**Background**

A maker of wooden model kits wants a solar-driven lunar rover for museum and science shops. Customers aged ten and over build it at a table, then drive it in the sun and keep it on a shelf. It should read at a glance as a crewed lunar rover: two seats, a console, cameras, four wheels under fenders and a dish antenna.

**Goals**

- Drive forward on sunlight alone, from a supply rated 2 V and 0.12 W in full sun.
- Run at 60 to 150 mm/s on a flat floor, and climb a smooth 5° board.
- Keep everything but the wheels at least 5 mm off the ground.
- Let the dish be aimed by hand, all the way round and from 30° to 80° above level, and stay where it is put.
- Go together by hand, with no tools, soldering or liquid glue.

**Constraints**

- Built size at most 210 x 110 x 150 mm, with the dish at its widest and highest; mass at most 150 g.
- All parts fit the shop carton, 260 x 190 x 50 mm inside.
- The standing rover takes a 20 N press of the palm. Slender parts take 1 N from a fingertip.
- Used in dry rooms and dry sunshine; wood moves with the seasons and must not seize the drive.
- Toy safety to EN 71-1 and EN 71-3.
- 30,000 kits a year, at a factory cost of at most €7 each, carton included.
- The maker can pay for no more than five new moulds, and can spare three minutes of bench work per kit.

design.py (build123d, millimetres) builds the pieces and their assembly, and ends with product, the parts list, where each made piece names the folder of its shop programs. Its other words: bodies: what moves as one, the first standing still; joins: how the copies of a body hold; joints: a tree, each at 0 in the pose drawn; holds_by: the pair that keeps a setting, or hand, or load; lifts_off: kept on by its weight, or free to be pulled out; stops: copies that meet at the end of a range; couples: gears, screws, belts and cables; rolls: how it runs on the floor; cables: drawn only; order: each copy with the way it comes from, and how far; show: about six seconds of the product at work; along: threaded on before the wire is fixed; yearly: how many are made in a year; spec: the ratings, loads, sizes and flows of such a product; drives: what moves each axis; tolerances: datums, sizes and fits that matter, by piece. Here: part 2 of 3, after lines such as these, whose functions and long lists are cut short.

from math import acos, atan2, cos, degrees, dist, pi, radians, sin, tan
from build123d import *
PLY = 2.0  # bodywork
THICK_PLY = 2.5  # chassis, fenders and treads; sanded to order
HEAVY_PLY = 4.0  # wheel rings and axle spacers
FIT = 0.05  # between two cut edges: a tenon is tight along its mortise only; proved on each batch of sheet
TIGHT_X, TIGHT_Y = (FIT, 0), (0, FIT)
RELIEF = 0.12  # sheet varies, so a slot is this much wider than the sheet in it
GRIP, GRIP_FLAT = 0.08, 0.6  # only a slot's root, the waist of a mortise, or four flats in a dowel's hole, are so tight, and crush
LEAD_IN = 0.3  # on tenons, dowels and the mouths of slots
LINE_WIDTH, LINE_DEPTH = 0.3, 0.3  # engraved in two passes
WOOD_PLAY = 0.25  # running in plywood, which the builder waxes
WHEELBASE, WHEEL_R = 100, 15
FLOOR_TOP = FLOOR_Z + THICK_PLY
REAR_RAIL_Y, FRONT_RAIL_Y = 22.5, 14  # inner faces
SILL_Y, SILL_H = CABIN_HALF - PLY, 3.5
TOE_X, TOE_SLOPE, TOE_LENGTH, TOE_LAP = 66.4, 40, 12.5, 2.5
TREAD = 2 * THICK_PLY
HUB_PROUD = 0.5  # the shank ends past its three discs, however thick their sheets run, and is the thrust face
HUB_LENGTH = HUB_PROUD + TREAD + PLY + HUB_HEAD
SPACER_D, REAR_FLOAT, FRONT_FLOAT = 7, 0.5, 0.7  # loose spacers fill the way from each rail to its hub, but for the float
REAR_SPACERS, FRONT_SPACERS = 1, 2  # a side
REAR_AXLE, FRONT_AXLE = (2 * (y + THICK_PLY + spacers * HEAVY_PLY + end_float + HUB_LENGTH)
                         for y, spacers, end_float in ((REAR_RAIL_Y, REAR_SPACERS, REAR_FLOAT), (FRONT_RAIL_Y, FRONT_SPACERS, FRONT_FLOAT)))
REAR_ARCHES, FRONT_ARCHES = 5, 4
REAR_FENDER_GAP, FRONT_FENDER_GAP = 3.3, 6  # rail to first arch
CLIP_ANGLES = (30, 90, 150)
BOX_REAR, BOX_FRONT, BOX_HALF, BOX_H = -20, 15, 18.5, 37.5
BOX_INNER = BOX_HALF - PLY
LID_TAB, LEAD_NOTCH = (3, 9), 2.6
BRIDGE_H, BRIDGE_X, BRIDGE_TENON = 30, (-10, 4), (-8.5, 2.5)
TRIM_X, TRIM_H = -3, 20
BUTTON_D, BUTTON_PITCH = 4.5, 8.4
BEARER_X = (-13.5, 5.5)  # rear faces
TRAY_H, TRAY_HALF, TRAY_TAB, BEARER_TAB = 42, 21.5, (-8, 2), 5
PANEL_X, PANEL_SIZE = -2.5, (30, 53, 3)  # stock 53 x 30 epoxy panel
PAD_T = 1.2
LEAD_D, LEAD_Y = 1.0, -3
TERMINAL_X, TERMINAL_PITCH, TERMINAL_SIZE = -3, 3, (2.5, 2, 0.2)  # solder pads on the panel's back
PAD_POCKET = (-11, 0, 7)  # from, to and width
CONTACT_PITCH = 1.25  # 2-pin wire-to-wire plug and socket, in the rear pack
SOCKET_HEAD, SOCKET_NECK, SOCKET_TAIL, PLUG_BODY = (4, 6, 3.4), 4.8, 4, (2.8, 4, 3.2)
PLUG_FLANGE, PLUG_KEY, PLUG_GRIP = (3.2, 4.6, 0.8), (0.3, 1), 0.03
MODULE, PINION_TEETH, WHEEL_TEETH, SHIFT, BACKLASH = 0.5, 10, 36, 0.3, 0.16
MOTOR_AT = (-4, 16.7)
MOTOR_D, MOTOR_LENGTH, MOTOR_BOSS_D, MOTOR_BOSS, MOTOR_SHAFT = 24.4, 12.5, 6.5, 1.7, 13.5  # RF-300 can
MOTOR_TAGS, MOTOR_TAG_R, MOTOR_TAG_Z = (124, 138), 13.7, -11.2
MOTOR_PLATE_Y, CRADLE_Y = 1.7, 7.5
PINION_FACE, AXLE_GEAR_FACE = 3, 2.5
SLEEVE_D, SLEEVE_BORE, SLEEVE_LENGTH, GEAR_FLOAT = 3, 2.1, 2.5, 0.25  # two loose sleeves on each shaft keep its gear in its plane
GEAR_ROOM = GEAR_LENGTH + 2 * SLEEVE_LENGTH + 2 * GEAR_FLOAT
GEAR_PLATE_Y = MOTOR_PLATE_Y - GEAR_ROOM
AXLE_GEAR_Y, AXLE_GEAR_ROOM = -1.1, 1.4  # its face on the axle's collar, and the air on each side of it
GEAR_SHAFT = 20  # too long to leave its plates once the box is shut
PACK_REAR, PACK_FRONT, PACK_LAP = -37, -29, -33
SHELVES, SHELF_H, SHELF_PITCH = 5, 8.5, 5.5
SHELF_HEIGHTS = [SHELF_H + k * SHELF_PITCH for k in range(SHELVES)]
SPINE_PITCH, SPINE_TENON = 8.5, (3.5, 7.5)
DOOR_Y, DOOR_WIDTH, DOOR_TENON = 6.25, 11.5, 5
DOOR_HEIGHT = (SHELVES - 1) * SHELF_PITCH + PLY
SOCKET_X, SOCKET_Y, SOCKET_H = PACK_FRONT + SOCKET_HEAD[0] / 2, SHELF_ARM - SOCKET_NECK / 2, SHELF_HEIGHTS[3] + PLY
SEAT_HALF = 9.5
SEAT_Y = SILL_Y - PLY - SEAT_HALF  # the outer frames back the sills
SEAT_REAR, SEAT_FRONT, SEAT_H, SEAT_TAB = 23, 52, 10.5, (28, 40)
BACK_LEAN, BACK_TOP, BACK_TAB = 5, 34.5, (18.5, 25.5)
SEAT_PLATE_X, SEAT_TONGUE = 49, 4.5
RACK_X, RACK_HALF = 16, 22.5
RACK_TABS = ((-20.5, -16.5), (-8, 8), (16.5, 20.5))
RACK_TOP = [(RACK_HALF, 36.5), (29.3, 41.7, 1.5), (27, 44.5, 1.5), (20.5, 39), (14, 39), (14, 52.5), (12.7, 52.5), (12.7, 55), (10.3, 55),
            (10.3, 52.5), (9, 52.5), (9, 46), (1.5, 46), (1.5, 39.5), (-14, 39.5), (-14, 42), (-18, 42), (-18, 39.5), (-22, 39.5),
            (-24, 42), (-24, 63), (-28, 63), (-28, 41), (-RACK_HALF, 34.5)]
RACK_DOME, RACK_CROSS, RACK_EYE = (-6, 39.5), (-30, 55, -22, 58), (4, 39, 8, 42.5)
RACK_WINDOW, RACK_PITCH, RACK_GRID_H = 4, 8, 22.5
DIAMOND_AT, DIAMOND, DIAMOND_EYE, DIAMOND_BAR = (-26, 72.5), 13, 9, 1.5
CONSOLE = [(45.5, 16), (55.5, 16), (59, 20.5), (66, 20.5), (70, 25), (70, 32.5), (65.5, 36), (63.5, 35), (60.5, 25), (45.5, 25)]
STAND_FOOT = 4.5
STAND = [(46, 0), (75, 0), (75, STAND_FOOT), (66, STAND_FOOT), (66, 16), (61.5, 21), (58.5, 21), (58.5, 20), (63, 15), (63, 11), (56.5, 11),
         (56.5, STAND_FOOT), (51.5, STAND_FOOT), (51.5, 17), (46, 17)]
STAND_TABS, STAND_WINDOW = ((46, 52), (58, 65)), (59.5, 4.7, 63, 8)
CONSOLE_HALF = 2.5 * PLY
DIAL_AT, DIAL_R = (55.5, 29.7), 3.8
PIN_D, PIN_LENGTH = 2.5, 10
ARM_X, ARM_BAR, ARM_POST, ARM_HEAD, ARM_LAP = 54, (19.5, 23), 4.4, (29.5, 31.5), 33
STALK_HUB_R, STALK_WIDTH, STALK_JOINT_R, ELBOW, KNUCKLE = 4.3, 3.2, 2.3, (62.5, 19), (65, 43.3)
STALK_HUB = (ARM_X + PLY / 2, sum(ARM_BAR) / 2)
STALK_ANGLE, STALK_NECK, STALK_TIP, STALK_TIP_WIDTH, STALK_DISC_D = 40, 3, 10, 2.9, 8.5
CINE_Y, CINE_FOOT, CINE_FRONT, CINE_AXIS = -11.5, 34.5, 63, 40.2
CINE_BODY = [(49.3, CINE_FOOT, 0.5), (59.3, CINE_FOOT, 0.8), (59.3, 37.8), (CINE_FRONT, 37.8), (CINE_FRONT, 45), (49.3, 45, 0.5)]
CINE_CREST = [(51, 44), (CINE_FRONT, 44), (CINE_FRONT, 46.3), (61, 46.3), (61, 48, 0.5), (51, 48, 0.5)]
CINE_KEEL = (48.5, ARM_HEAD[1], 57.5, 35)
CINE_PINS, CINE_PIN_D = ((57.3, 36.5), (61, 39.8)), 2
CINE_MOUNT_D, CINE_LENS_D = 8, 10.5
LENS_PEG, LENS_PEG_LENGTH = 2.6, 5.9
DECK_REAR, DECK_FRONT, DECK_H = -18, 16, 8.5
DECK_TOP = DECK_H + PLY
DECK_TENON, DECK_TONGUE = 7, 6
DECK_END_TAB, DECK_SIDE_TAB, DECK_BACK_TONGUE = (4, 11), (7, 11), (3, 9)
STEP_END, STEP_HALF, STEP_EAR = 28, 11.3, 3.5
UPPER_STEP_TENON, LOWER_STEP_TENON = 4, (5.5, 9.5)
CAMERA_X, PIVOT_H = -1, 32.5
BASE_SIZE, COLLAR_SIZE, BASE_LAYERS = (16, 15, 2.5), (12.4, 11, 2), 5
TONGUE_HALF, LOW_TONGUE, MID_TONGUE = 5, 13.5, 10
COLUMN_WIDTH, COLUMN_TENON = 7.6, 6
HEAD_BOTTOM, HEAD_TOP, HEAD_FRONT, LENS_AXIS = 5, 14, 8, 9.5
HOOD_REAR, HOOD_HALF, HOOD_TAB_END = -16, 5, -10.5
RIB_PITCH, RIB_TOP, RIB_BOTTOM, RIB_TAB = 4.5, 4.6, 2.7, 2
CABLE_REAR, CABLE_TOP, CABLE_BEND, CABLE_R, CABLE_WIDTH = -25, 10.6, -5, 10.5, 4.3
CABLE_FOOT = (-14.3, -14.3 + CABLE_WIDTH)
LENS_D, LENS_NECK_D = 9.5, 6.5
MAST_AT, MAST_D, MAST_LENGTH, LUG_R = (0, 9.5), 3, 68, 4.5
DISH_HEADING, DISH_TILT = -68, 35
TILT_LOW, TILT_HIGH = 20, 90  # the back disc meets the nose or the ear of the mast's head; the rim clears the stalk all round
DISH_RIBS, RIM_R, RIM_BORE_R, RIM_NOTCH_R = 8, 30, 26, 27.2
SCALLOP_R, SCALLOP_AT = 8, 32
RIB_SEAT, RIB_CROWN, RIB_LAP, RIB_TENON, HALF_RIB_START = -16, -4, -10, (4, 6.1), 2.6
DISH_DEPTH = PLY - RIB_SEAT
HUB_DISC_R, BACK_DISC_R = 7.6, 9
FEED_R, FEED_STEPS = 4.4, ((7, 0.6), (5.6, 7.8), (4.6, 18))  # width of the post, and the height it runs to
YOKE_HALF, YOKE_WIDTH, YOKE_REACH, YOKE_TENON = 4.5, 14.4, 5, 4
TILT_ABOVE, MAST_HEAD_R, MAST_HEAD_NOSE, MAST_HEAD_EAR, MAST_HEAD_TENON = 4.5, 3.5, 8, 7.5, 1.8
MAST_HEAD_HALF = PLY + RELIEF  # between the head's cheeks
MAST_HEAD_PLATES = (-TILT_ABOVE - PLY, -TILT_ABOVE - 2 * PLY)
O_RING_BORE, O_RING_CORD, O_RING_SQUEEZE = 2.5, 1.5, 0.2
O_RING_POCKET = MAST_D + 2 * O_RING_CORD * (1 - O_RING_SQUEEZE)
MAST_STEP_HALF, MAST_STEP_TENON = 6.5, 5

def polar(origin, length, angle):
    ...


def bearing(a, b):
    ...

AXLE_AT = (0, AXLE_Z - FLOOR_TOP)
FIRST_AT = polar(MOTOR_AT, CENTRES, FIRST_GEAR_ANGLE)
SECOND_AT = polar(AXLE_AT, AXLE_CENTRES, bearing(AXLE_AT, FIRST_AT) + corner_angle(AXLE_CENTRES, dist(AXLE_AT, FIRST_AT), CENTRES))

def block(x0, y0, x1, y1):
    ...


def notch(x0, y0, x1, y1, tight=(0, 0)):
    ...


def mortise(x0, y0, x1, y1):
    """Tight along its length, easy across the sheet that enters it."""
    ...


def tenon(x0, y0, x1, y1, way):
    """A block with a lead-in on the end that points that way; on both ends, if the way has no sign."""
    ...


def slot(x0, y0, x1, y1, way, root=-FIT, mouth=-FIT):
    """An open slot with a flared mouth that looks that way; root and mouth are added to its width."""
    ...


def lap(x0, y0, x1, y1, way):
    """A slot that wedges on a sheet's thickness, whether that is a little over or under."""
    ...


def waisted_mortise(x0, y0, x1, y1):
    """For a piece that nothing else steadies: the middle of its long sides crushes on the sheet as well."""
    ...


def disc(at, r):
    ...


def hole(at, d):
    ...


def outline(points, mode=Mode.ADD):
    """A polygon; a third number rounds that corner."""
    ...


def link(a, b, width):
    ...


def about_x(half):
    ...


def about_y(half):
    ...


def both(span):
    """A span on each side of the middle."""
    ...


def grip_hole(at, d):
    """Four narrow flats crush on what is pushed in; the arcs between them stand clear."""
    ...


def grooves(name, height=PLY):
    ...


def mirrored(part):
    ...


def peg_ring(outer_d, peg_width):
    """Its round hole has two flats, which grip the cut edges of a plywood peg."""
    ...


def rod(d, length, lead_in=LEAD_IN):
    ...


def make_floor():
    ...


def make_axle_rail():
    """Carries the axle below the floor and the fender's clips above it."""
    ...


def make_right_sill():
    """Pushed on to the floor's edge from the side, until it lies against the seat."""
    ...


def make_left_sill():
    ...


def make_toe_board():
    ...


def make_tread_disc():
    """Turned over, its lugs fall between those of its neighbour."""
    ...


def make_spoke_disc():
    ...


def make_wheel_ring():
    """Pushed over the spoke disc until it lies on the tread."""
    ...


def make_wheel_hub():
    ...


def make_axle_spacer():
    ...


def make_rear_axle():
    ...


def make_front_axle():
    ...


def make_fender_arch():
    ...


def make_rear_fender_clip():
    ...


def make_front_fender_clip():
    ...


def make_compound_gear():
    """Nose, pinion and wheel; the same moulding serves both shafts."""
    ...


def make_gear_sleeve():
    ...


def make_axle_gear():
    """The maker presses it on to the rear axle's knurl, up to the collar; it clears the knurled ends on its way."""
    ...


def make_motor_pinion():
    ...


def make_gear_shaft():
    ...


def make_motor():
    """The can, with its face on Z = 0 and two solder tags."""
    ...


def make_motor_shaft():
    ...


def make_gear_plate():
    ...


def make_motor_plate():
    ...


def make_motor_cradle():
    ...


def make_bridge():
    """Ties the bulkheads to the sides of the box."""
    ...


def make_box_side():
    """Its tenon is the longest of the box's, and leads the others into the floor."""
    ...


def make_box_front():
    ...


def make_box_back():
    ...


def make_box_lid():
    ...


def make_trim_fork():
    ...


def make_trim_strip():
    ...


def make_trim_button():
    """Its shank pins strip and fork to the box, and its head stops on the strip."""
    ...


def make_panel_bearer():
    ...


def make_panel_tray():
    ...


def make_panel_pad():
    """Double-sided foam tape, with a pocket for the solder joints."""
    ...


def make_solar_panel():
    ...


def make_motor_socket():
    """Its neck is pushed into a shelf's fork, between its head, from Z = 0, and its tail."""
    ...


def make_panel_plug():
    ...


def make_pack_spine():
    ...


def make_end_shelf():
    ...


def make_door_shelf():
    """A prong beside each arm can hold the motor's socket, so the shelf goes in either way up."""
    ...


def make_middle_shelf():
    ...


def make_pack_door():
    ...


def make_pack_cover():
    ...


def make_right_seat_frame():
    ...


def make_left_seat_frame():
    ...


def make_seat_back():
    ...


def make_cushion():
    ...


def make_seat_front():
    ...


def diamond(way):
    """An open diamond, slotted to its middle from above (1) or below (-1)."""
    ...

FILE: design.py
def make_rack():
    with BuildPart() as piece:
        with BuildSketch():
            outline([(-RACK_HALF, 0), (RACK_HALF, 0), *RACK_TOP])
            for a, b in RACK_TABS:
                tenon(a, -THICK_PLY, b, 0, "-y")
            disc(RACK_DOME, 3)
            block(*RACK_CROSS)
            notch(*RACK_EYE)
            with Locations((0, RACK_GRID_H)), GridLocations(RACK_PITCH, RACK_PITCH, 5, 4):
                Rectangle(RACK_WINDOW, RACK_WINDOW, mode=Mode.SUBTRACT)
            with Locations(DIAMOND_AT):
                diamond(1)
        extrude(amount=PLY)
    return piece.part


def make_diamond():
    with BuildPart() as piece:
        with BuildSketch():
            diamond(-1)
        extrude(amount=PLY)
    return piece.part


# Console and cabin camera

def arm_mortise():
    waisted_mortise(ARM_X, ARM_BAR[0], ARM_X + PLY, ARM_BAR[1])


def make_console_stand():
    with BuildPart() as piece:
        with BuildSketch():
            outline(STAND)
            outline(CONSOLE)
            for a, b in STAND_TABS:
                tenon(a, -THICK_PLY, b, 0, "-y")
            disc(DIAL_AT, DIAL_R)
            outline([(DIAL_AT[0] - DIAL_R, CONSOLE[-1][1]), (DIAL_AT[0] + DIAL_R, CONSOLE[-1][1]), DIAL_AT])
            grip_hole(DIAL_AT, PIN_D)
            notch(*STAND_WINDOW)
            arm_mortise()
            with Locations(Location((TOE_X, 0, 0), TOE_SLOPE)):
                lap(TOE_LAP, 0, STAND_FOOT / sin(radians(TOE_SLOPE)), PLY, "+x")
        extrude(amount=PLY)
    return piece.part


def make_console_layer():
    with BuildPart() as piece:
        with BuildSketch():
            outline(CONSOLE)
            arm_mortise()
        extrude(amount=PLY)
    return piece.part


def make_right_console_cheek():
    blank = make_console_layer()
    with BuildPart() as piece:
        add(blank)
        extrude(grooves("console_cheek"), amount=-LINE_DEPTH, mode=Mode.SUBTRACT)
    return piece.part


def make_left_console_cheek():
    return mirrored(make_right_console_cheek())


def make_pivot_pin():
    return rod(PIN_D, PIN_LENGTH)


def make_camera_arm():
    """Its bar skewers the console's layers and the stalk; its post carries the cabin camera."""
    with BuildPart() as piece:
        with BuildSketch():
            tenon(CINE_Y, ARM_BAR[0], CONSOLE_HALF + PLY, ARM_BAR[1], "+x")
            outline([(-CONSOLE_HALF - 2, ARM_BAR[1]), (-CONSOLE_HALF, ARM_BAR[1]), (-CONSOLE_HALF, ARM_BAR[1] + 1.2), (-CONSOLE_HALF - 2, ARM_BAR[1] + 1.2, 1)])
            with Locations((CINE_Y, 0)):
                block(-ARM_POST / 2, ARM_BAR[0], ARM_POST / 2, CINE_FOOT)
                block(-ARM_POST / 2 - 1.2, ARM_HEAD[0], ARM_POST / 2 + 1.2, ARM_HEAD[1])
                lap(-PLY / 2, ARM_LAP, PLY / 2, CINE_FOOT, "+y")
        extrude(amount=PLY)
    return piece.part


def make_stalk():
    """Engraved on its left face."""
    tip = polar(KNUCKLE, STALK_TIP - STALK_TIP_WIDTH / 2, STALK_ANGLE)
    with BuildPart() as piece:
        with BuildSketch():
            disc(STALK_HUB, STALK_HUB_R)
            link(STALK_HUB, ELBOW, STALK_WIDTH)
            disc(ELBOW, STALK_JOINT_R)
            link(ELBOW, KNUCKLE, STALK_WIDTH)
            disc(KNUCKLE, STALK_JOINT_R)
            link(KNUCKLE, polar(KNUCKLE, STALK_NECK, STALK_ANGLE), STALK_TIP_WIDTH + 1.3)
            link(KNUCKLE, tip, STALK_TIP_WIDTH)
            disc(tip, STALK_TIP_WIDTH / 2)
            arm_mortise()
        extrude(amount=PLY)
        extrude(grooves("stalk"), amount=-LINE_DEPTH, mode=Mode.SUBTRACT)
    return mirrored(piece.part)


def make_stalk_disc():
    return peg_ring(STALK_DISC_D, STALK_TIP_WIDTH)


def make_cine_core():
    with BuildPart() as piece:
        with BuildSketch():
            outline(CINE_BODY)
            outline(CINE_CREST)
            block(*CINE_KEEL)
            tenon(CINE_FRONT, CINE_AXIS - LENS_PEG / 2, CINE_FRONT + LENS_PEG_LENGTH, CINE_AXIS + LENS_PEG / 2, "+x")
            lap(ARM_X, ARM_HEAD[1], ARM_X + PLY, ARM_LAP, "-y")
            for at in CINE_PINS:
                grip_hole(at, CINE_PIN_D)
        extrude(amount=PLY)
    return piece.part


def make_right_cine_cheek():
    with BuildPart() as piece:
        with BuildSketch():
            outline(CINE_BODY)
            for at in CINE_PINS:
                grip_hole(at, CINE_PIN_D)
        extrude(amount=PLY)
        extrude(grooves("cine_cheek"), amount=-LINE_DEPTH, mode=Mode.SUBTRACT)
    return piece.part


def make_left_cine_cheek():
    return mirrored(make_right_cine_cheek())


def make_cine_pin():
    return rod(CINE_PIN_D, 3 * PLY)


def make_cine_mount():
    return peg_ring(CINE_MOUNT_D, LENS_PEG)


def make_lens_neck():
    return peg_ring(LENS_NECK_D, LENS_PEG)


def make_cine_lens():
    return peg_ring(CINE_LENS_D, LENS_PEG)


# Front deck

def column_mortises(x=0):
    for a, b in both((PLY / 2, 1.5 * PLY)):
        mortise(x - COLUMN_TENON / 2, a, x + COLUMN_TENON / 2, b)


def make_deck():
    with BuildPart() as piece:
        with BuildSketch():
            block(DECK_REAR, -FRONT_RAIL_Y, DECK_FRONT, FRONT_RAIL_Y)
            tenon(-DECK_TENON, -FRONT_RAIL_Y - THICK_PLY, DECK_TENON, FRONT_RAIL_Y + THICK_PLY, "y")
            notch(DECK_FRONT - PLY, -DECK_TONGUE, DECK_FRONT, DECK_TONGUE, TIGHT_Y)
            for a, b in both(DECK_BACK_TONGUE):
                notch(DECK_REAR, a, DECK_REAR + PLY, b, TIGHT_Y)
            mortise(CAMERA_X + CABLE_FOOT[0], -PLY / 2, CAMERA_X + CABLE_FOOT[1], PLY / 2)
            column_mortises(CAMERA_X)
            hole(MAST_AT, MAST_D + 2 * WOOD_PLAY)
        extrude(amount=PLY)
        extrude(grooves("deck"), amount=-LINE_DEPTH, mode=Mode.SUBTRACT)
    return piece.part


def make_deck_side():
    with BuildPart() as piece:
        with BuildSketch():
            block(DECK_REAR + PLY, 0, DECK_FRONT - PLY, DECK_H)
            for a, b in both(DECK_SIDE_TAB):
                tenon(a, -THICK_PLY, b, 0, "-y")
            slot(-MAST_STEP_TENON, 0, MAST_STEP_TENON, 2 * PLY + RELIEF, "-y")
        extrude(amount=PLY)
    return piece.part


def mast_plate(hole_d):
    """Shut in between the floor and the deck's sides, in which its tenons lie."""
    with BuildPart() as piece:
        with BuildSketch():
            Rectangle(2 * MAST_STEP_HALF, 2 * (FRONT_RAIL_Y - PLY))
            tenon(-MAST_STEP_TENON, -FRONT_RAIL_Y, MAST_STEP_TENON, FRONT_RAIL_Y, "y")
            with GridLocations(0, 2 * MAST_AT[1], 1, 2):  # either way round
                hole((0, 0), hole_d)
        extrude(amount=PLY)
    return piece.part


def make_mast_step():
    return mast_plate(O_RING_POCKET)


def make_mast_keeper():
    return mast_plate(MAST_D + WOOD_PLAY)


def make_friction_ring():
    with BuildPart() as piece:
        Torus((O_RING_BORE + O_RING_CORD) / 2, O_RING_CORD / 2)
    return piece.part


def deck_end(tongues):
    block(-FRONT_RAIL_Y, 0, FRONT_RAIL_Y, DECK_H)
    for a, b in tongues:
        tenon(a, DECK_H, b, DECK_TOP, "+y")
    for a, b in both(DECK_END_TAB):
        tenon(a, -THICK_PLY, b, 0, "-y")


def make_deck_back():
    with BuildPart() as piece:
        with BuildSketch():
            deck_end(both(DECK_BACK_TONGUE))
        extrude(amount=PLY)
    return piece.part


def make_nose_plate():
    with BuildPart() as piece:
        with BuildSketch():
            deck_end([(-DECK_TONGUE, DECK_TONGUE)])
            waisted_mortise(-UPPER_STEP_TENON, THICK_PLY, UPPER_STEP_TENON, 2 * THICK_PLY)
            for a, b in both(LOWER_STEP_TENON):
                mortise(a, 0, b, THICK_PLY)
        extrude(amount=PLY)
        extrude(grooves("nose_plate"), amount=-LINE_DEPTH, mode=Mode.SUBTRACT)
    return piece.part


def step():
    outline(about_x([(DECK_FRONT, FRONT_RAIL_Y), (DECK_FRONT + STEP_EAR, FRONT_RAIL_Y, 0.5), (DECK_FRONT + STEP_EAR, STEP_HALF), (STEP_END, STEP_HALF, 0.5)]))


def make_lower_step():
    with BuildPart() as piece:
        with BuildSketch():
            step()
            for a, b in both(LOWER_STEP_TENON):
                tenon(DECK_FRONT - PLY, a, DECK_FRONT, b, "-x")
        extrude(amount=THICK_PLY)
    return piece.part


def make_upper_step():
    with BuildPart() as piece:
        with BuildSketch():
            step()
            tenon(DECK_FRONT - PLY, -UPPER_STEP_TENON, DECK_FRONT, UPPER_STEP_TENON, "-x")
        extrude(amount=THICK_PLY)
        extrude(grooves("upper_step", THICK_PLY), amount=-LINE_DEPTH, mode=Mode.SUBTRACT)
    return piece.part


# Front camera

def octagon(length, width, corner):
    outline(about_x(about_y([(length / 2, width / 2 - corner), (length / 2 - corner, width / 2)])))
    column_mortises()


def base_with_tongue(end):
    with BuildPart() as piece:
        with BuildSketch():
            octagon(*BASE_SIZE)
            block(BASE_SIZE[0] / 2, -TONGUE_HALF, end, TONGUE_HALF)
            notch(end - 3, 1.5 - TONGUE_HALF, end - 1.2, TONGUE_HALF - 1.5)
        extrude(amount=PLY)
    return piece.part


def make_low_base():
    return base_with_tongue(LOW_TONGUE)


def make_middle_base():
    return base_with_tongue(MID_TONGUE)


def make_mast_base():
    mast = (MAST_AT[0] - CAMERA_X, MAST_AT[1])
    with BuildPart() as piece:
        with BuildSketch():
            octagon(*BASE_SIZE)
            disc(mast, LUG_R)
            link((mast[0], BASE_SIZE[1] / 2), mast, 2 * LUG_R)
            hole(mast, MAST_D + WOOD_PLAY)
        extrude(amount=PLY)
    return piece.part


def make_column_collar():
    with BuildPart() as piece:
        with BuildSketch():
            octagon(*COLLAR_SIZE)
        extrude(amount=PLY)
    return piece.part


def make_column():
    shoulder = DECK_TOP + BASE_LAYERS * PLY - PIVOT_H
    with BuildPart() as piece:
        with BuildSketch():
            Circle(COLUMN_WIDTH / 2)
            block(-COLUMN_WIDTH / 2, shoulder, COLUMN_WIDTH / 2, 0)
            tenon(-COLUMN_TENON / 2, DECK_H - PIVOT_H, COLUMN_TENON / 2, shoulder, "-y")
            grip_hole((0, 0), PIN_D)
        extrude(amount=PLY)
        extrude(grooves("column"), amount=-LINE_DEPTH, mode=Mode.SUBTRACT)
    return piece.part


def make_camera_spine():
    """Body, neck and the S-shaped imitation cable, whose foot stands in the deck."""
    rear, front = CABLE_FOOT
    foot = DECK_H + 2 * LEAD_IN - PIVOT_H
    with BuildPart() as piece:
        with BuildSketch():
            inner_r, inner_x = CABLE_R - CABLE_WIDTH, CABLE_REAR + CABLE_WIDTH
            skew = CABLE_WIDTH * tan(radians(22.5))
            knee = CABLE_BEND - (rear - CABLE_REAR)
            outline([(rear + 1, CABLE_TOP), (CABLE_REAR, CABLE_TOP, CABLE_R), (CABLE_REAR, CABLE_BEND, CABLE_R), (rear, knee, inner_r), (rear, foot),
                     (front, foot), (front, knee + skew, CABLE_R), (inner_x, CABLE_BEND + skew, inner_r), (inner_x, CABLE_TOP - CABLE_WIDTH, inner_r),
                     (rear + 1, CABLE_TOP - CABLE_WIDTH)])
            tenon(rear, DECK_H - PIVOT_H, front, foot, "-y")
            outline([(-13.5, HEAD_BOTTOM), (HEAD_FRONT, HEAD_BOTTOM), (HEAD_FRONT, HEAD_TOP), (HOOD_TAB_END, HEAD_TOP), (HOOD_TAB_END, HEAD_TOP + 4, 1.2),
                     (HOOD_REAR, HEAD_TOP + 4, 1.2), (HOOD_REAR, HEAD_TOP)])
            outline(about_y([(5.3, HEAD_BOTTOM), (3.8, -2.5, 1.5)]))
            tenon(HEAD_FRONT, LENS_AXIS - LENS_PEG / 2, HEAD_FRONT + LENS_PEG_LENGTH, LENS_AXIS + LENS_PEG / 2, "+x")
            grip_hole((0, 0), PIN_D)
            with Locations(*[(k * RIB_PITCH, 0) for k in (-2, -1, 0, 1)]):
                lap(-PLY / 2, LENS_AXIS, PLY / 2, HEAD_TOP, "+y")
        extrude(amount=PLY)
    return piece.part


def camera_rib():
    outline(about_y([(RIB_BOTTOM, HEAD_BOTTOM), (RIB_TOP, HEAD_TOP - 1.5), (RIB_TOP, HEAD_TOP)]))


def make_camera_rib():
    with BuildPart() as piece:
        with BuildSketch():
            camera_rib()
            lap(-PLY / 2, HEAD_BOTTOM, PLY / 2, LENS_AXIS, "-y")
        extrude(amount=PLY)
    return piece.part


def make_hood_rib():
    with BuildPart() as piece:
        with BuildSketch():
            camera_rib()
            tenon(-RIB_TAB, HEAD_TOP, RIB_TAB, HEAD_TOP + 0.8 * PLY, "+y")
            lap(-PLY / 2, HEAD_BOTTOM, PLY / 2, LENS_AXIS, "-y")
        extrude(amount=PLY)
    return piece.part


def make_camera_face():
    with BuildPart() as piece:
        with BuildSketch():
            camera_rib()
            mortise(-PLY / 2, LENS_AXIS - LENS_PEG / 2, PLY / 2, LENS_AXIS + LENS_PEG / 2)
        extrude(amount=PLY)
    return piece.part


def make_hood():
    with BuildPart() as piece:
        with BuildSketch():
            block(HOOD_REAR, -HOOD_HALF, HEAD_FRONT + PLY, HOOD_HALF)
            notch(HOOD_REAR, -PLY / 2, HOOD_TAB_END + RELIEF, PLY / 2, (0, -RELIEF))
            with GridLocations(2 * RIB_PITCH, 0, 2, 1):
                mortise(-PLY / 2, -RIB_TAB, PLY / 2, RIB_TAB)
        extrude(amount=PLY)
        extrude(grooves("hood"), amount=-LINE_DEPTH, mode=Mode.SUBTRACT)
    return piece.part


def make_lens():
    blank = peg_ring(LENS_D, LENS_PEG)
    with BuildPart() as piece:
        add(blank)
        extrude(grooves("lens"), amount=-LINE_DEPTH, mode=Mode.SUBTRACT)
    return piece.part


# Dish

def make_mast():
    """Nylon rod: it bends aside under a palm, where maple would snap and leave splinters."""
    return rod(MAST_D, MAST_LENGTH)


def make_dish_rim():
    with BuildPart() as piece:
        with BuildSketch():
            Circle(RIM_R)
            Circle(RIM_BORE_R, mode=Mode.SUBTRACT)
            with PolarLocations(SCALLOP_AT, DISH_RIBS):
                Circle(SCALLOP_R)
            Circle(RIM_R, mode=Mode.INTERSECT)
            with PolarLocations(0, DISH_RIBS):
                lap(RIM_NOTCH_R + GRIP / 2, -PLY / 2, RIM_R, PLY / 2, "+x")
        extrude(amount=PLY)
    return piece.part


def rib_arm(tenon_depth):
    """One curved arm, from the dish's axis out to the rim."""
    with BuildSketch() as sketch:
        with BuildLine():
            ThreePointArc((0, RIB_CROWN), (6.5, -5.8), (10.7, -10.7))
            ThreePointArc((10.7, -10.7), (18.5, -7.5), (25.5, -PLY))
            Polyline((25.5, -PLY), (RIM_NOTCH_R, -PLY), (RIM_NOTCH_R, 0.6 - LEAD_IN), (RIM_NOTCH_R + LEAD_IN, 0.6), (RIM_R, 0.6), (RIM_R, -2.5))
            ThreePointArc((RIM_R, -2.5), (19.5, -10.8), (HUB_DISC_R, RIB_SEAT))
            Polyline((HUB_DISC_R, RIB_SEAT), (0, RIB_SEAT), (0, RIB_CROWN))
        make_face()
        tenon(RIB_TENON[0], RIB_SEAT - tenon_depth, RIB_TENON[1], RIB_SEAT, "-y")
        outline([(4.6, -12.5), (8.5, -12), (4.6, -8)], Mode.SUBTRACT)
    return sketch.sketch


def make_feed_rib():
    with BuildPart() as piece:
        with BuildSketch():
            add(rib_arm(2 * PLY))
            mirror(about=Plane.YZ)
            for width, top in FEED_STEPS[:-1]:
                tenon(-width / 2, RIB_LAP, width / 2, top, "+y")
            width, top = FEED_STEPS[-1]
            outline(about_y([(width / 2, 0), (width / 2, top, 2)]))
            lap(-PLY / 2, RIB_SEAT, PLY / 2, RIB_LAP, "-y")
        extrude(amount=PLY)
    return piece.part


def make_cross_rib():
    with BuildPart() as piece:
        with BuildSketch():
            add(rib_arm(PLY))
            mirror(about=Plane.YZ)
            lap(-PLY / 2, RIB_LAP, PLY / 2, RIB_CROWN + RELIEF, "+y")
        extrude(amount=PLY)
    return piece.part


def make_half_rib():
    with BuildPart() as piece:
        with BuildSketch():
            add(rib_arm(PLY))
            notch(0, RIB_SEAT, HALF_RIB_START, 0)
        extrude(amount=PLY)
    return piece.part


def make_hub_disc():
    with BuildPart() as piece:
        with BuildSketch():
            Circle(HUB_DISC_R)
            with PolarLocations(0, DISH_RIBS):
                mortise(RIB_TENON[0], -PLY / 2, RIB_TENON[1], PLY / 2)
        extrude(amount=PLY)
    return piece.part

def make_back_disc():
    with BuildPart() as piece:
        with BuildSketch():
            Circle(BACK_DISC_R)
            for a, b in both(RIB_TENON):
                waisted_mortise(-PLY / 2, a, PLY / 2, b)
            for a, b in both((YOKE_HALF, YOKE_HALF + PLY)):
                waisted_mortise(a, -YOKE_TENON, b, YOKE_TENON)
        extrude(amount=PLY)
    return piece.part


def make_feed_disc():
    with BuildPart() as piece:
        with BuildSketch():
            Circle(FEED_R)
            mortise(-PLY / 2, -FEED_STEPS[1][0] / 2, PLY / 2, FEED_STEPS[1][0] / 2)
        extrude(amount=PLY)
    return piece.part


def make_feed_ring():
    return peg_ring(2 * FEED_R, FEED_STEPS[2][0])


def make_yoke_cheek():
    """X along the dish's axis from the tilt pin, which is tight in its eye."""
    with BuildPart() as piece:
        with BuildSketch():
            outline(about_x([(-MAST_HEAD_R, YOKE_WIDTH / 2, 4), (YOKE_REACH, YOKE_WIDTH / 2)]))
            tenon(YOKE_REACH, -YOKE_TENON, YOKE_REACH + PLY, YOKE_TENON, "+x")
            grip_hole((0, 0), MAST_D)
        extrude(amount=PLY)
    return piece.part


def make_head_cheek():
    """X the way the dish faces, Y up from the tilt pin."""
    nose = polar((0, 0), MAST_HEAD_NOSE, TILT_LOW - degrees(acos(YOKE_REACH / MAST_HEAD_NOSE)))
    ear = polar((0, 0), MAST_HEAD_EAR, TILT_HIGH + degrees(acos(YOKE_REACH / MAST_HEAD_EAR)))
    foot = MAST_HEAD_PLATES[1] - 1.5
    with BuildPart() as piece:
        with BuildSketch():
            outline([(-MAST_HEAD_R, foot, 1), (MAST_HEAD_R, foot, 1), nose, (MAST_HEAD_R, 3, 2), ear])
            hole((0, 0), MAST_D + WOOD_PLAY)
            notch(-MAST_HEAD_TENON, MAST_HEAD_PLATES[1], MAST_HEAD_TENON, -TILT_ABOVE, (FIT, -RELIEF))
        extrude(amount=PLY)
    return piece.part


def make_head_plate():
    with BuildPart() as piece:
        with BuildSketch():
            Rectangle(2 * MAST_D, 2 * MAST_HEAD_HALF)
            tenon(-MAST_HEAD_TENON, -MAST_HEAD_HALF - PLY, MAST_HEAD_TENON, MAST_HEAD_HALF + PLY, "y")
            grip_hole((0, 0), MAST_D)
        extrude(amount=PLY)
    return piece.part


def make_friction_plate():
    """Squeezes an O-ring on the tilt pin. It straddles the upper head plate, and the mast stops under it."""
    with BuildPart() as piece:
        with BuildSketch():
            Circle(TILT_ABOVE)
            block(-TILT_ABOVE, MAST_HEAD_PLATES[0], TILT_ABOVE, 0)
            slot(-MAST_D, MAST_HEAD_PLATES[0], MAST_D, -TILT_ABOVE, "-y")
            hole((0, 0), O_RING_POCKET)
        extrude(amount=PLY)
    return piece.part


def make_tilt_pin():
    return rod(MAST_D, 2 * (YOKE_HALF + PLY))


# Places. A plate's thickness grows the way its top face looks.

def flat(x=0, y=0, h=0):
    return Pos(x, y, FLOOR_TOP + h)


def facing_right(x=0, y=0, h=0):
    return flat(x, y, h) * Rot(90, 0, 0)


def facing_left(x=0, y=0, h=0):
    return flat(x, y, h) * Rot(0, 0, 180) * Rot(90, 0, 0)


def facing_out(side, x, y, h):
    return facing_left(x, y, h) if side > 0 else facing_right(x, -y, h)


def facing_front(x=0, y=0, h=0):
    return flat(x, y, h) * Plane.YZ.location


def meshed(at, teeth, mate_at, mate_teeth, mate_angle):
    """The angle at which a gear's gap takes its mate's tooth."""
    line = bearing(mate_at, at)
    return line + 180 + ((line - mate_angle) * mate_teeth + 180) / teeth


SIDES = (-1, 1)  # right, then left
CAMERA = WHEELBASE + CAMERA_X
MAST = (WHEELBASE + MAST_AT[0], MAST_AT[1])
PANEL_H = TRAY_H + PLY + PAD_T
HUBS = [facing_out(side, x, length / 2 - HUB_LENGTH, AXLE_AT[1]) for x, length in ((0, REAR_AXLE), (WHEELBASE, FRONT_AXLE)) for side in SIDES]
WHEELS = [place * Pos(Z=HUB_PROUD) for place in HUBS]
RAILS = [facing_out(side, x, y, -THICK_PLY) for x, y in ((0, REAR_RAIL_Y), (WHEELBASE, FRONT_RAIL_Y)) for side in SIDES]
FENDERS = list(zip(RAILS, [(REAR_FENDER_GAP, REAR_ARCHES)] * 2 + [(FRONT_FENDER_GAP, FRONT_ARCHES)] * 2))
CLIPS = [rail * Rot(Z=angle) * Plane((0, THICK_PLY / 2, THICK_PLY), x_dir=(0, 0, 1), z_dir=(0, 1, 0)).location * Pos(Z=-THICK_PLY)
         for rail in RAILS for angle in CLIP_ANGLES]
SPACERS = [facing_out(side, x, y + THICK_PLY + k * HEAVY_PLY + end_float / 2, AXLE_AT[1])
           for x, y, k, end_float in ((0, REAR_RAIL_Y, 0, REAR_FLOAT), *[(WHEELBASE, FRONT_RAIL_Y, k, FRONT_FLOAT) for k in range(FRONT_SPACERS)])
           for side in SIDES]
FIRST_SHAFT, SECOND_SHAFT = (facing_right(x, MOTOR_PLATE_Y, h) for x, h in (FIRST_AT, SECOND_AT))
SLEEVES = [FIRST_SHAFT, FIRST_SHAFT * Pos(Z=GEAR_ROOM - SLEEVE_LENGTH), *[SECOND_SHAFT * Pos(Z=GEAR_ROOM - k * SLEEVE_LENGTH) for k in (1, 2)]]
SECOND_ANGLE = meshed(SECOND_AT, PINION_TEETH, AXLE_AT, WHEEL_TEETH, 0)
FIRST_ANGLE = meshed(FIRST_AT, PINION_TEETH, SECOND_AT, WHEEL_TEETH, SECOND_ANGLE)
PINION_ANGLE = meshed(MOTOR_AT, PINION_TEETH, FIRST_AT, WHEEL_TEETH, FIRST_ANGLE)
MOTOR = facing_right(MOTOR_AT[0], MOTOR_PLATE_Y + PLY, MOTOR_AT[1])
TOE = flat(TOE_X) * Rot(0, -TOE_SLOPE, 0) * Rot(0, 0, -90)
STALK_END = flat(KNUCKLE[0], CONSOLE_HALF + PLY / 2, KNUCKLE[1]) * Rot(0, 90 - STALK_ANGLE, 0)
MAST_HEAD = flat(*MAST, MAST_LENGTH + TILT_ABOVE) * Rot(Z=DISH_HEADING)
HEAD_SIDE = MAST_HEAD * Rot(90, 0, 0)
FRICTION_RINGS = [flat(*MAST, PLY / 2), *[HEAD_SIDE * Pos(Z=side * PLY / 2) for side in SIDES]]
YOKE = MAST_HEAD * Rot(0, -DISH_TILT, 0)
DISH = YOKE * Plane.YZ.location * Pos(Z=YOKE_REACH + PLY + DISH_DEPTH)
RIBS = [DISH * Rot(Z=k * 360 / DISH_RIBS) * Rot(90, 0, 0) * Pos(Z=-PLY / 2) for k in range(DISH_RIBS)]

if __name__ == "__main__":
    rail, arch, rear_clip, front_clip = make_axle_rail(), make_fender_arch(), make_rear_fender_clip(), make_front_fender_clip()
    tread, spokes, ring, hub, spacer = make_tread_disc(), make_spoke_disc(), make_wheel_ring(), make_wheel_hub(), make_axle_spacer()
    box_side, fork, strip, button, bearer = make_box_side(), make_trim_fork(), make_trim_strip(), make_trim_button(), make_panel_bearer()
    spine, end_shelf, door_shelf, door, cover = make_pack_spine(), make_end_shelf(), make_door_shelf(), make_pack_door(), make_pack_cover()
    right_frame, left_frame, back, cushion, seat_front = make_right_seat_frame(), make_left_seat_frame(), make_seat_back(), make_cushion(), make_seat_front()
    layer, pin, cine_pin, neck, gear_shaft = make_console_layer(), make_pivot_pin(), make_cine_pin(), make_lens_neck(), make_gear_shaft()
    deck_side, collar, column, plain_rib, hood_rib = make_deck_side(), make_column_collar(), make_column(), make_camera_rib(), make_hood_rib()
    half_rib, yoke_cheek, head_cheek, head_plate = make_half_rib(), make_yoke_cheek(), make_head_cheek(), make_head_plate()
    gear, sleeve, friction_plate, friction_ring = make_compound_gear(), make_gear_sleeve(), make_friction_plate(), make_friction_ring()
    assembly = Compound(children=[
        flat(h=-THICK_PLY) * make_floor(),  # Floor-1
        *[place * rail for place in RAILS],  # Axle rail
        facing_right(y=-SILL_Y) * make_right_sill(),  # Right sill-1
        facing_left(y=SILL_Y) * make_left_sill(),  # Left sill-1
        TOE * make_toe_board(),  # Toe board-1
        *[place * Pos(Z=THICK_PLY + gap + k * THICK_PLY) * arch for place, (gap, count) in FENDERS for k in range(count)],  # Fender arch
        *[place * rear_clip for place in CLIPS[:6]],  # Rear fender clip
        *[place * front_clip for place in CLIPS[6:]],  # Front fender clip
        facing_right(0, REAR_AXLE / 2, AXLE_AT[1]) * make_rear_axle(),  # Rear axle-1
        facing_right(WHEELBASE, FRONT_AXLE / 2, AXLE_AT[1]) * make_front_axle(),  # Front axle-1
        *[place * spacer for place in SPACERS],  # Axle spacer
        *[place * hub for place in HUBS],  # Wheel hub
        *[place * turn * tread for place in WHEELS for turn in (Pos(), Pos(Z=TREAD) * Rot(180, 0, 0))],  # Tread disc
        *[place * Pos(Z=TREAD) * spokes for place in WHEELS],  # Spoke disc
        *[place * Pos(Z=TREAD) * ring for place in WHEELS],  # Wheel ring
        facing_right(y=GEAR_PLATE_Y) * make_gear_plate(),  # Gear plate-1
        facing_right(y=MOTOR_PLATE_Y + PLY) * make_motor_plate(),  # Motor plate-1
        facing_right(y=CRADLE_Y + PLY) * make_motor_cradle(),  # Motor cradle-1
        flat(h=BRIDGE_H) * make_bridge(),  # Bridge-1
        MOTOR * make_motor(),  # Motor-1
        MOTOR * Pos(Z=MOTOR_BOSS - MOTOR_LENGTH) * make_motor_shaft(),  # Motor shaft-1
        MOTOR * Pos(Z=MOTOR_SHAFT - PINION_FACE) * Rot(Z=PINION_ANGLE) * make_motor_pinion(),  # Motor pinion-1
        *[facing_right(x, (MOTOR_PLATE_Y + PLY - BOX_INNER + GEAR_SHAFT) / 2, h) * gear_shaft for x, h in (FIRST_AT, SECOND_AT)],  # Gear shaft
        FIRST_SHAFT * Pos(Z=SLEEVE_LENGTH + GEAR_FLOAT) * Rot(Z=FIRST_ANGLE) * gear,  # Compound gear-1
        SECOND_SHAFT * Pos(Z=GEAR_FLOAT) * Rot(Z=SECOND_ANGLE) * gear,  # Compound gear-2
        *[place * sleeve for place in SLEEVES],  # Gear sleeve
        facing_right(0, AXLE_GEAR_Y, AXLE_AT[1]) * make_axle_gear(),  # Axle gear-1
        *[facing_right(y=y) * box_side for y in (-BOX_INNER, BOX_HALF)],  # Box side
        facing_front(BOX_FRONT - PLY) * make_box_front(),  # Box front-1
        facing_front(BOX_REAR) * make_box_back(),  # Box back-1
        flat(h=BOX_H) * make_box_lid(),  # Box lid-1
        *[facing_out(side, TRIM_X, BOX_HALF, TRIM_H) * fork for side in SIDES],  # Trim fork
        *[facing_out(side, TRIM_X, BOX_HALF + PLY, TRIM_H) * strip for side in SIDES],  # Trim strip
        *[facing_out(side, TRIM_X + k * BUTTON_PITCH, BOX_INNER, TRIM_H) * button for side in SIDES for k in (-1, 0, 1)],  # Trim button
        *[facing_front(x) * bearer for x in BEARER_X],  # Panel bearer
        flat(h=TRAY_H) * make_panel_tray(),  # Panel tray-1
        flat(PANEL_X, 0, PANEL_H - PAD_T) * make_panel_pad(),  # Panel pad-1
        flat(PANEL_X, 0, PANEL_H) * make_solar_panel(),  # Solar panel-1
        flat(SOCKET_X, SOCKET_Y, SOCKET_H) * make_motor_socket(),  # Motor socket-1
        flat(SOCKET_X, SOCKET_Y, SOCKET_H + SOCKET_HEAD[2]) * make_panel_plug(),  # Panel plug-1
        *[facing_right(y=k * SPINE_PITCH + PLY / 2) * spine for k in (-1, 0, 1)],  # Pack spine
        *[flat(h=h) * end_shelf for h in SHELF_HEIGHTS[::4]],  # End shelf
        *[flat(h=h) * door_shelf for h in SHELF_HEIGHTS[1::2]],  # Door shelf
        flat(h=SHELF_HEIGHTS[2]) * make_middle_shelf(),  # Middle shelf-1
        *[facing_front(PACK_REAR, side * DOOR_Y, SHELF_H + DOOR_HEIGHT / 2) * Rot(0, 180, 0) * door for side in SIDES],  # Pack door
        *[facing_front(PACK_REAR - 2 * PLY, side * DOOR_Y, SHELF_H + DOOR_HEIGHT / 2) * cover for side in SIDES],  # Pack cover
        *[facing_right(y=side * SEAT_Y - SEAT_HALF) * right_frame for side in SIDES],  # Right seat frame
        *[facing_left(y=side * SEAT_Y + SEAT_HALF) * left_frame for side in SIDES],  # Left seat frame
        *[facing_front(SEAT_REAR, side * SEAT_Y) * Rot(-BACK_LEAN, 0, 0) * back for side in SIDES],  # Seat back
        *[flat(0, side * SEAT_Y, SEAT_H - PLY) * cushion for side in SIDES],  # Cushion
        *[facing_front(SEAT_PLATE_X, side * SEAT_Y) * seat_front for side in SIDES],  # Seat front
        facing_front(RACK_X) * make_rack(),  # Rack-1
        facing_right(RACK_X + PLY / 2, DIAMOND_AT[0] + PLY / 2, DIAMOND_AT[1]) * make_diamond(),  # Diamond-1
        facing_right(y=PLY / 2) * make_console_stand(),  # Console stand-1
        *[facing_right(y=y) * layer for y in (-PLY / 2, 1.5 * PLY)],  # Console layer
        facing_right(y=PLY - CONSOLE_HALF) * make_right_console_cheek(),  # Right console cheek-1
        facing_left(y=CONSOLE_HALF - PLY) * make_left_console_cheek(),  # Left console cheek-1
        *[facing_right(x, PIN_LENGTH / 2, h) * pin for x, h in (DIAL_AT, (CAMERA, PIVOT_H))],  # Pivot pin
        facing_front(ARM_X) * make_camera_arm(),  # Camera arm-1
        facing_left(y=CONSOLE_HALF) * make_stalk(),  # Stalk-1
        STALK_END * Pos(Z=STALK_NECK) * Rot(Z=90) * make_stalk_disc(),  # Stalk disc-1
        facing_right(y=CINE_Y + PLY / 2) * make_cine_core(),  # Cine core-1
        facing_right(y=CINE_Y - PLY / 2) * make_right_cine_cheek(),  # Right cine cheek-1
        facing_left(y=CINE_Y + PLY / 2) * make_left_cine_cheek(),  # Left cine cheek-1
        *[facing_right(x, CINE_Y + 1.5 * PLY, h) * cine_pin for x, h in CINE_PINS],  # Cine pin
        facing_front(CINE_FRONT, CINE_Y, CINE_AXIS) * make_cine_mount(),  # Cine mount-1
        *[place * neck for place in (facing_front(CINE_FRONT + PLY, CINE_Y, CINE_AXIS), facing_front(CAMERA + HEAD_FRONT + PLY, 0, PIVOT_H + LENS_AXIS))],  # Lens neck
        facing_front(CINE_FRONT + 2 * PLY, CINE_Y, CINE_AXIS) * make_cine_lens(),  # Cine lens-1
        flat(WHEELBASE, 0, DECK_H) * make_deck(),  # Deck-1
        *[facing_right(WHEELBASE, y) * deck_side for y in (PLY - FRONT_RAIL_Y, FRONT_RAIL_Y)],  # Deck side
        facing_front(WHEELBASE + DECK_REAR) * make_deck_back(),  # Deck back-1
        facing_front(WHEELBASE + DECK_FRONT - PLY) * make_nose_plate(),  # Nose plate-1
        flat(WHEELBASE) * make_lower_step(),  # Lower step-1
        flat(WHEELBASE, 0, THICK_PLY) * make_upper_step(),  # Upper step-1
        flat(CAMERA, 0, DECK_TOP) * make_low_base(),  # Low base-1
        flat(CAMERA, 0, DECK_TOP + PLY) * make_middle_base(),  # Middle base-1
        flat(CAMERA, 0, DECK_TOP + 2 * PLY) * make_mast_base(),  # Mast base-1
        *[flat(CAMERA, 0, DECK_TOP + k * PLY) * collar for k in (3, 4)],  # Column collar
        *[facing_out(side, CAMERA, PLY / 2, PIVOT_H) * column for side in SIDES],  # Column
        facing_right(CAMERA, PLY / 2, PIVOT_H) * make_camera_spine(),  # Camera spine-1
        *[facing_front(CAMERA + k * RIB_PITCH - PLY / 2, 0, PIVOT_H) * plain_rib for k in (-2, 0)],  # Camera rib
        *[facing_front(CAMERA + k * RIB_PITCH - PLY / 2, 0, PIVOT_H) * hood_rib for k in (-1, 1)],  # Hood rib
        facing_front(CAMERA + HEAD_FRONT, 0, PIVOT_H) * make_camera_face(),  # Camera face-1
        flat(CAMERA, 0, PIVOT_H + HEAD_TOP) * make_hood(),  # Hood-1
        facing_front(CAMERA + HEAD_FRONT + 2 * PLY, 0, PIVOT_H + LENS_AXIS) * make_lens(),  # Lens-1
        flat(WHEELBASE) * make_mast_step(),  # Mast step-1
        flat(WHEELBASE, 0, PLY) * make_mast_keeper(),  # Mast keeper-1
        flat(*MAST) * make_mast(),  # Mast-1
        *[place * friction_ring for place in FRICTION_RINGS],  # Friction ring
        *[HEAD_SIDE * Pos(Z=z) * friction_plate for z in (-PLY, 0)],  # Friction plate
        *[MAST_HEAD * Pos(Z=h) * head_plate for h in MAST_HEAD_PLATES],  # Head plate
        *[HEAD_SIDE * Pos(Z=z) * head_cheek for z in (MAST_HEAD_HALF, -MAST_HEAD_HALF - PLY)],  # Head cheek
        HEAD_SIDE * Pos(Z=-YOKE_HALF - PLY) * make_tilt_pin(),  # Tilt pin-1
        *[YOKE * Pos(Y=y) * Rot(90, 0, 0) * yoke_cheek for y in (-YOKE_HALF, YOKE_HALF + PLY)],  # Yoke cheek
        DISH * Pos(Z=RIB_SEAT - 2 * PLY) * make_back_disc(),  # Back disc-1
        DISH * Pos(Z=RIB_SEAT - PLY) * make_hub_disc(),  # Hub disc-1
        RIBS[0] * make_cross_rib(),  # Cross rib-1
        RIBS[2] * make_feed_rib(),  # Feed rib-1
        *[place * half_rib for place in RIBS[1::2]],  # Half rib
        DISH * Pos(Z=-PLY) * make_dish_rim(),  # Dish rim-1
        DISH * Pos(Z=FEED_STEPS[0][1]) * make_feed_disc(),  # Feed disc-1
        DISH * Pos(Z=FEED_STEPS[1][1]) * make_feed_ring(),  # Feed ring-1
    ])


def copies(name, *numbers):
    return [f"{name}-{n}" for n in numbers]


def pressed(firsts, seconds):
    return [[a, b, "press"] for a in firsts for b in seconds]


def put(names, way=None, travel=15):
    names = [names] if isinstance(names, str) else names
    return {"put": names, "from": list(way), "travel": travel} if way else {"put": names}


def in_turn(names, way, travel=15):
    return [put(name, way, travel) for name in names]


def made(names, material, finish):
    return {name: {"folder": name.lower().replace(" ", "_"), "material": material, "finish": finish} for name in names}


UP, DOWN, FRONT, REAR, LEFT, RIGHT = (0, 0, 1), (0, 0, -1), (1, 0, 0), (-1, 0, 0), (0, 1, 0), (0, -1, 0)
DISH_OUT = Plane(DISH).z_dir
DISH_SIDE = Plane(DISH).x_dir
OUTWARD, INWARD = (RIGHT, LEFT, RIGHT, LEFT), (LEFT, RIGHT, LEFT, RIGHT)
PLYWOOD_PIECES = [  # in the order of their numbers on the kit's six press-out sheets
    "Floor", "Axle rail", "Right sill", "Left sill", "Toe board", "Fender arch", "Rear fender clip", "Front fender clip", "Tread disc", "Spoke disc",
    "Wheel ring", "Gear plate", "Motor plate", "Motor cradle", "Bridge", "Box side", "Box front", "Box back", "Box lid", "Trim fork", "Trim strip",
    "Panel bearer", "Panel tray", "Pack spine", "End shelf", "Door shelf", "Middle shelf", "Pack door", "Pack cover", "Right seat frame",
    "Left seat frame", "Seat back", "Cushion", "Seat front", "Rack", "Diamond", "Console stand", "Console layer", "Right console cheek",
    "Left console cheek", "Camera arm", "Stalk", "Stalk disc", "Cine core", "Right cine cheek", "Left cine cheek", "Cine mount", "Lens neck",
    "Cine lens", "Deck", "Deck side", "Deck back", "Nose plate", "Lower step", "Upper step", "Low base", "Middle base", "Mast base", "Column collar",
    "Column", "Camera spine", "Camera rib", "Hood rib", "Camera face", "Hood", "Lens", "Head plate", "Head cheek", "Yoke cheek", "Back disc",
    "Hub disc", "Cross rib", "Feed rib", "Half rib", "Dish rim", "Feed disc", "Feed ring", "Axle spacer", "Mast step", "Mast keeper", "Friction plate"]
MOTOR_NAME = "solar DC motor RF-300, 24.4 x 12.5, shaft 2 x 13.5, 2 V 60 mA 0.12 W, starts at 0.4 V, 3000 rpm, CCW seen from the shaft with + on the red lead"
BULKHEADS = ["Gear plate-1", "Motor plate-1", "Motor cradle-1"]
SHELF_COPIES = ["End shelf-1", "Door shelf-1", "Middle shelf-1", "Door shelf-2", "End shelf-2"]
CONSOLE_COPIES = ["Right console cheek-1", "Console layer-1", "Console stand-1", "Console layer-2", "Left console cheek-1", "Stalk-1"]
BASE_COPIES = ["Column collar-2", "Column collar-1", "Mast base-1", "Middle base-1", "Low base-1"]
TREAD_COPIES = [copies("Tread disc", 2 * n, 2 * n - 1) for n in (1, 2, 3, 4)]
WHEEL_COPIES = [[f"Spoke disc-{n}", *treads] for n, treads in enumerate(TREAD_COPIES, 1)]
ARCH_COPIES = [copies("Fender arch", *range(first, first + count)) for first, count in (
    (1, REAR_ARCHES), (1 + REAR_ARCHES, REAR_ARCHES), (1 + 2 * REAR_ARCHES, FRONT_ARCHES), (1 + 2 * REAR_ARCHES + FRONT_ARCHES, FRONT_ARCHES))]
CLIP_COPIES = [copies(name, *numbers) for name in ("Rear fender clip", "Front fender clip") for numbers in ((1, 2, 3), (4, 5, 6))]


def wheel_copies(*numbers):
    return [name for n in numbers for name in (f"Wheel hub-{n}", f"Wheel ring-{n}", *WHEEL_COPIES[n - 1])]


def hinge(name, at, y=0):
    return {"name": name, "type": "hinge", "on": "frame", "moves": name, "at": [at[0], y, FLOOR_TOP + at[1]], "axis": [0, 1, 0]}


def lead(finish, way):
    return {"d": LEAD_D, "finish": finish, "through": [["frame", [x, y, FLOOR_TOP + h], list(heading)] for (x, y, h), heading in way]}


def panel_lead(side):
    """From its terminal under the panel, through the pad's throat and down to the plug."""
    aside, under = side * LEAD_D / 2, PANEL_H - PAD_T / 2
    plug = (SOCKET_X, SOCKET_Y + side * CONTACT_PITCH / 2, SOCKET_H + SOCKET_HEAD[2] + PLUG_FLANGE[2])
    return [((PANEL_X + TERMINAL_X, LEAD_Y + side * TERMINAL_PITCH / 2, under), REAR), ((PANEL_X + PAD_POCKET[0], LEAD_Y + aside, under), REAR),
            ((PANEL_X - PANEL_SIZE[0] / 2, LEAD_Y + aside, under), REAR), (plug, DOWN)]


def motor_lead(side, tag_angle):
    """From the socket round a loop of slack under the lower shelf's prong, up through the throat in the box's back and on to its motor tag."""
    tag, tag_y = polar(MOTOR_AT, MOTOR_TAG_R, tag_angle), MOTOR_PLATE_Y + PLY - MOTOR_TAG_Z
    aside, bend, notch_h = side * LEAD_D / 2, 4.5 * LEAD_D, BOX_H - LEAD_NOTCH / 2
    drop_y, rise_y, tail_h = SOCKET_Y + side * CONTACT_PITCH / 2, -side * CONTACT_PITCH / 2 - 1.5, SOCKET_H - SOCKET_TAIL
    loop_h = SHELF_HEIGHTS[1] + PLY
    return [((SOCKET_X, drop_y, tail_h), DOWN), ((SOCKET_X, drop_y, loop_h), DOWN), ((SOCKET_X, (drop_y + rise_y) / 2, loop_h - (drop_y - rise_y) / 2), RIGHT),
            ((SOCKET_X, rise_y, loop_h), UP), ((SOCKET_X, rise_y, 29.5), UP), ((BOX_REAR, -aside, notch_h), FRONT), ((BOX_REAR + PLY, -aside, notch_h), FRONT),
            ((tag[0], tag[0] - BOX_REAR - PLY - aside, notch_h), LEFT), ((tag[0], tag_y - bend, notch_h), LEFT),
            ((tag[0], tag_y, notch_h - bend), DOWN), ((tag[0], tag_y, tag[1]), DOWN)]


product = {
    "name": "Wooden solar lunar rover kit (toy)",
    "yearly": 30000,
    "pieces": {
        **made(PLYWOOD_PIECES, "plywood", "plywood"),
        **made(["Trim button", "Pivot pin", "Cine pin", "Tilt pin"], "maple", "maple"),
        **made(["Mast"], "PA6", "white plastic"),  # cut from 3 mm rod, so it needs no mould
        **made(["Rear axle", "Front axle"], "cold-heading steel C10C", "nickel"),
        **made(["Wheel hub"], "HDPE", "#f0b018 plastic"),
        **made(["Motor pinion", "Compound gear", "Axle gear"], "acetal (POM)", "white plastic"),
        **made(["Panel pad"], "foam", "black rubber"),
        "Gear shaft": {"bought": f"ISO2338 2x{GEAR_SHAFT}"},
        "Gear sleeve": {"bought": f"spacer sleeve {SLEEVE_BORE} x {SLEEVE_D} x {SLEEVE_LENGTH}", "material": "brass", "finish": "brass"},
        "Friction ring": {"bought": f"ORING {O_RING_BORE}x{O_RING_CORD}", "material": "rubber EPDM", "finish": "black rubber"},
        "Motor socket": {"bought": "wire-to-wire socket, 2 pins, 1.25 mm pitch, 1 A", "material": "PA6", "finish": "white plastic", "grams": 0.15},
        "Panel plug": {"bought": "keyed crimp plug, 2 pins, 1.25 mm pitch, 1 A", "material": "PA6", "finish": "white plastic", "grams": 0.05},
        "Motor": {"bought": MOTOR_NAME, "material": "steel", "finish": "zinc steel", "grams": 21},
        "Motor shaft": {"bought": MOTOR_NAME, "material": "steel", "finish": "steel", "grams": 0.55},
        "Solar panel": {"bought": "epoxy solar panel 53 x 30, 2 V 60 mA 0.12 W", "material": "epoxy", "finish": "#0b0d18 plastic", "grams": 6},
    },
    "bodies": {
        "frame": [],
        "rear axle": ["Rear axle-1", "Axle gear-1", *copies("Axle spacer", 1, 2), *wheel_copies(1, 2)],
        "front axle": ["Front axle-1", *copies("Axle spacer", 3, 4, 5, 6), *wheel_copies(3, 4)],
        "second gear": ["Compound gear-2"],
        "first gear": ["Compound gear-1"],
        "rotor": ["Motor shaft-1", "Motor pinion-1"],
        "mast": ["Mast-1", *copies("Head plate", 1, 2), *copies("Head cheek", 1, 2), *copies("Friction plate", 1, 2), *copies("Friction ring", 2, 3)],
        "dish": ["Tilt pin-1", *copies("Yoke cheek", 1, 2), "Back disc-1", "Hub disc-1", "Cross rib-1", "Feed rib-1", *copies("Half rib", 1, 2, 3, 4),
                 "Dish rim-1", "Feed disc-1", "Feed ring-1"],
    },
    "joins": [
        *pressed(["Floor-1"], [*copies("Axle rail", 1, 2, 3, 4), "Right sill-1", "Left sill-1", *BULKHEADS, *copies("Box side", 1, 2), "Box front-1",
                               "Box back-1", "Rack-1", *copies("Right seat frame", 1, 2), *copies("Left seat frame", 1, 2), *copies("Seat front", 1, 2),
                               "Console stand-1", *copies("Deck side", 1, 2), "Deck back-1", "Nose plate-1"]),
        *[join for n in range(4) for join in pressed([f"Axle rail-{n + 1}"], CLIP_COPIES[n])],
        *[join for n in range(4) for join in pressed(CLIP_COPIES[n][::2], ARCH_COPIES[n])],
        *pressed(["Rear axle-1"], ["Axle gear-1", *copies("Wheel hub", 1, 2)]),
        *pressed(["Front axle-1"], copies("Wheel hub", 3, 4)),
        *[join for n in range(4) for join in pressed([f"Wheel hub-{n + 1}"], WHEEL_COPIES[n])],
        *[[f"Wheel ring-{n}", f"Spoke disc-{n}", "press"] for n in (1, 2, 3, 4)],
        *pressed(["Motor shaft-1"], ["Motor pinion-1"]),
        *pressed(["Motor-1"], BULKHEADS[1:]),
        *pressed(copies("Gear shaft", 1, 2), BULKHEADS[:2]),
        *pressed(["Bridge-1"], [*BULKHEADS, *copies("Box side", 1, 2)]),
        *pressed(["Box lid-1"], [*BULKHEADS[::2], *copies("Panel bearer", 1, 2)]),
        *pressed(["Panel tray-1"], copies("Box side", 1, 2)),
        ["Panel pad-1", "Panel tray-1", "glue"], ["Solar panel-1", "Panel pad-1", "glue"],  # the tape's own adhesive
        *[join for n in (1, 2) for join in pressed(copies("Trim button", 3 * n - 2, 3 * n - 1, 3 * n), [f"Box side-{n}", f"Trim fork-{n}", f"Trim strip-{n}"])],
        *pressed(["Box back-1"], [*copies("Pack spine", 1, 2, 3), *copies("End shelf", 1, 2)]),
        *pressed(copies("Pack spine", 1, 2, 3), SHELF_COPIES),
        *pressed(copies("Door shelf", 1, 2), [*copies("Pack door", 1, 2), *copies("Pack cover", 1, 2)]),
        *pressed(["Motor socket-1"], ["Door shelf-2", "Panel plug-1"]),
        *[[f"Seat back-{n}", f"Cushion-{n}", "press"] for n in (1, 2)],
        *pressed(["Rack-1"], ["Diamond-1"]),
        *pressed(["Console stand-1"], ["Toe board-1", "Pivot pin-1"]),
        *pressed(["Camera arm-1"], [*CONSOLE_COPIES, "Cine core-1"]),
        *pressed(["Stalk-1"], ["Stalk disc-1"]),
        *pressed(copies("Cine pin", 1, 2), ["Cine core-1", "Right cine cheek-1", "Left cine cheek-1"]),
        *pressed(["Cine core-1"], ["Cine mount-1", "Lens neck-1", "Cine lens-1"]),
        *pressed(["Deck-1"], [*copies("Axle rail", 3, 4), "Camera spine-1"]),
        *pressed(["Nose plate-1"], ["Lower step-1", "Upper step-1"]),
        *pressed(copies("Column", 1, 2), ["Deck-1", *BASE_COPIES, "Pivot pin-2"]),

        *pressed(["Camera spine-1"], ["Pivot pin-2", *copies("Camera rib", 1, 2), *copies("Hood rib", 1, 2), "Camera face-1", "Lens neck-2", "Lens-1"]),
        *pressed(["Hood-1"], copies("Hood rib", 1, 2)),
        *pressed(copies("Head plate", 1, 2), ["Mast-1", *copies("Head cheek", 1, 2)]),
        *pressed(["Head plate-1"], copies("Friction plate", 1, 2)),
        *pressed(["Tilt pin-1"], copies("Yoke cheek", 1, 2)),
        *pressed(["Back disc-1"], [*copies("Yoke cheek", 1, 2), "Feed rib-1"]),
        *pressed(["Hub disc-1"], ["Feed rib-1", "Cross rib-1", *copies("Half rib", 1, 2, 3, 4)]),
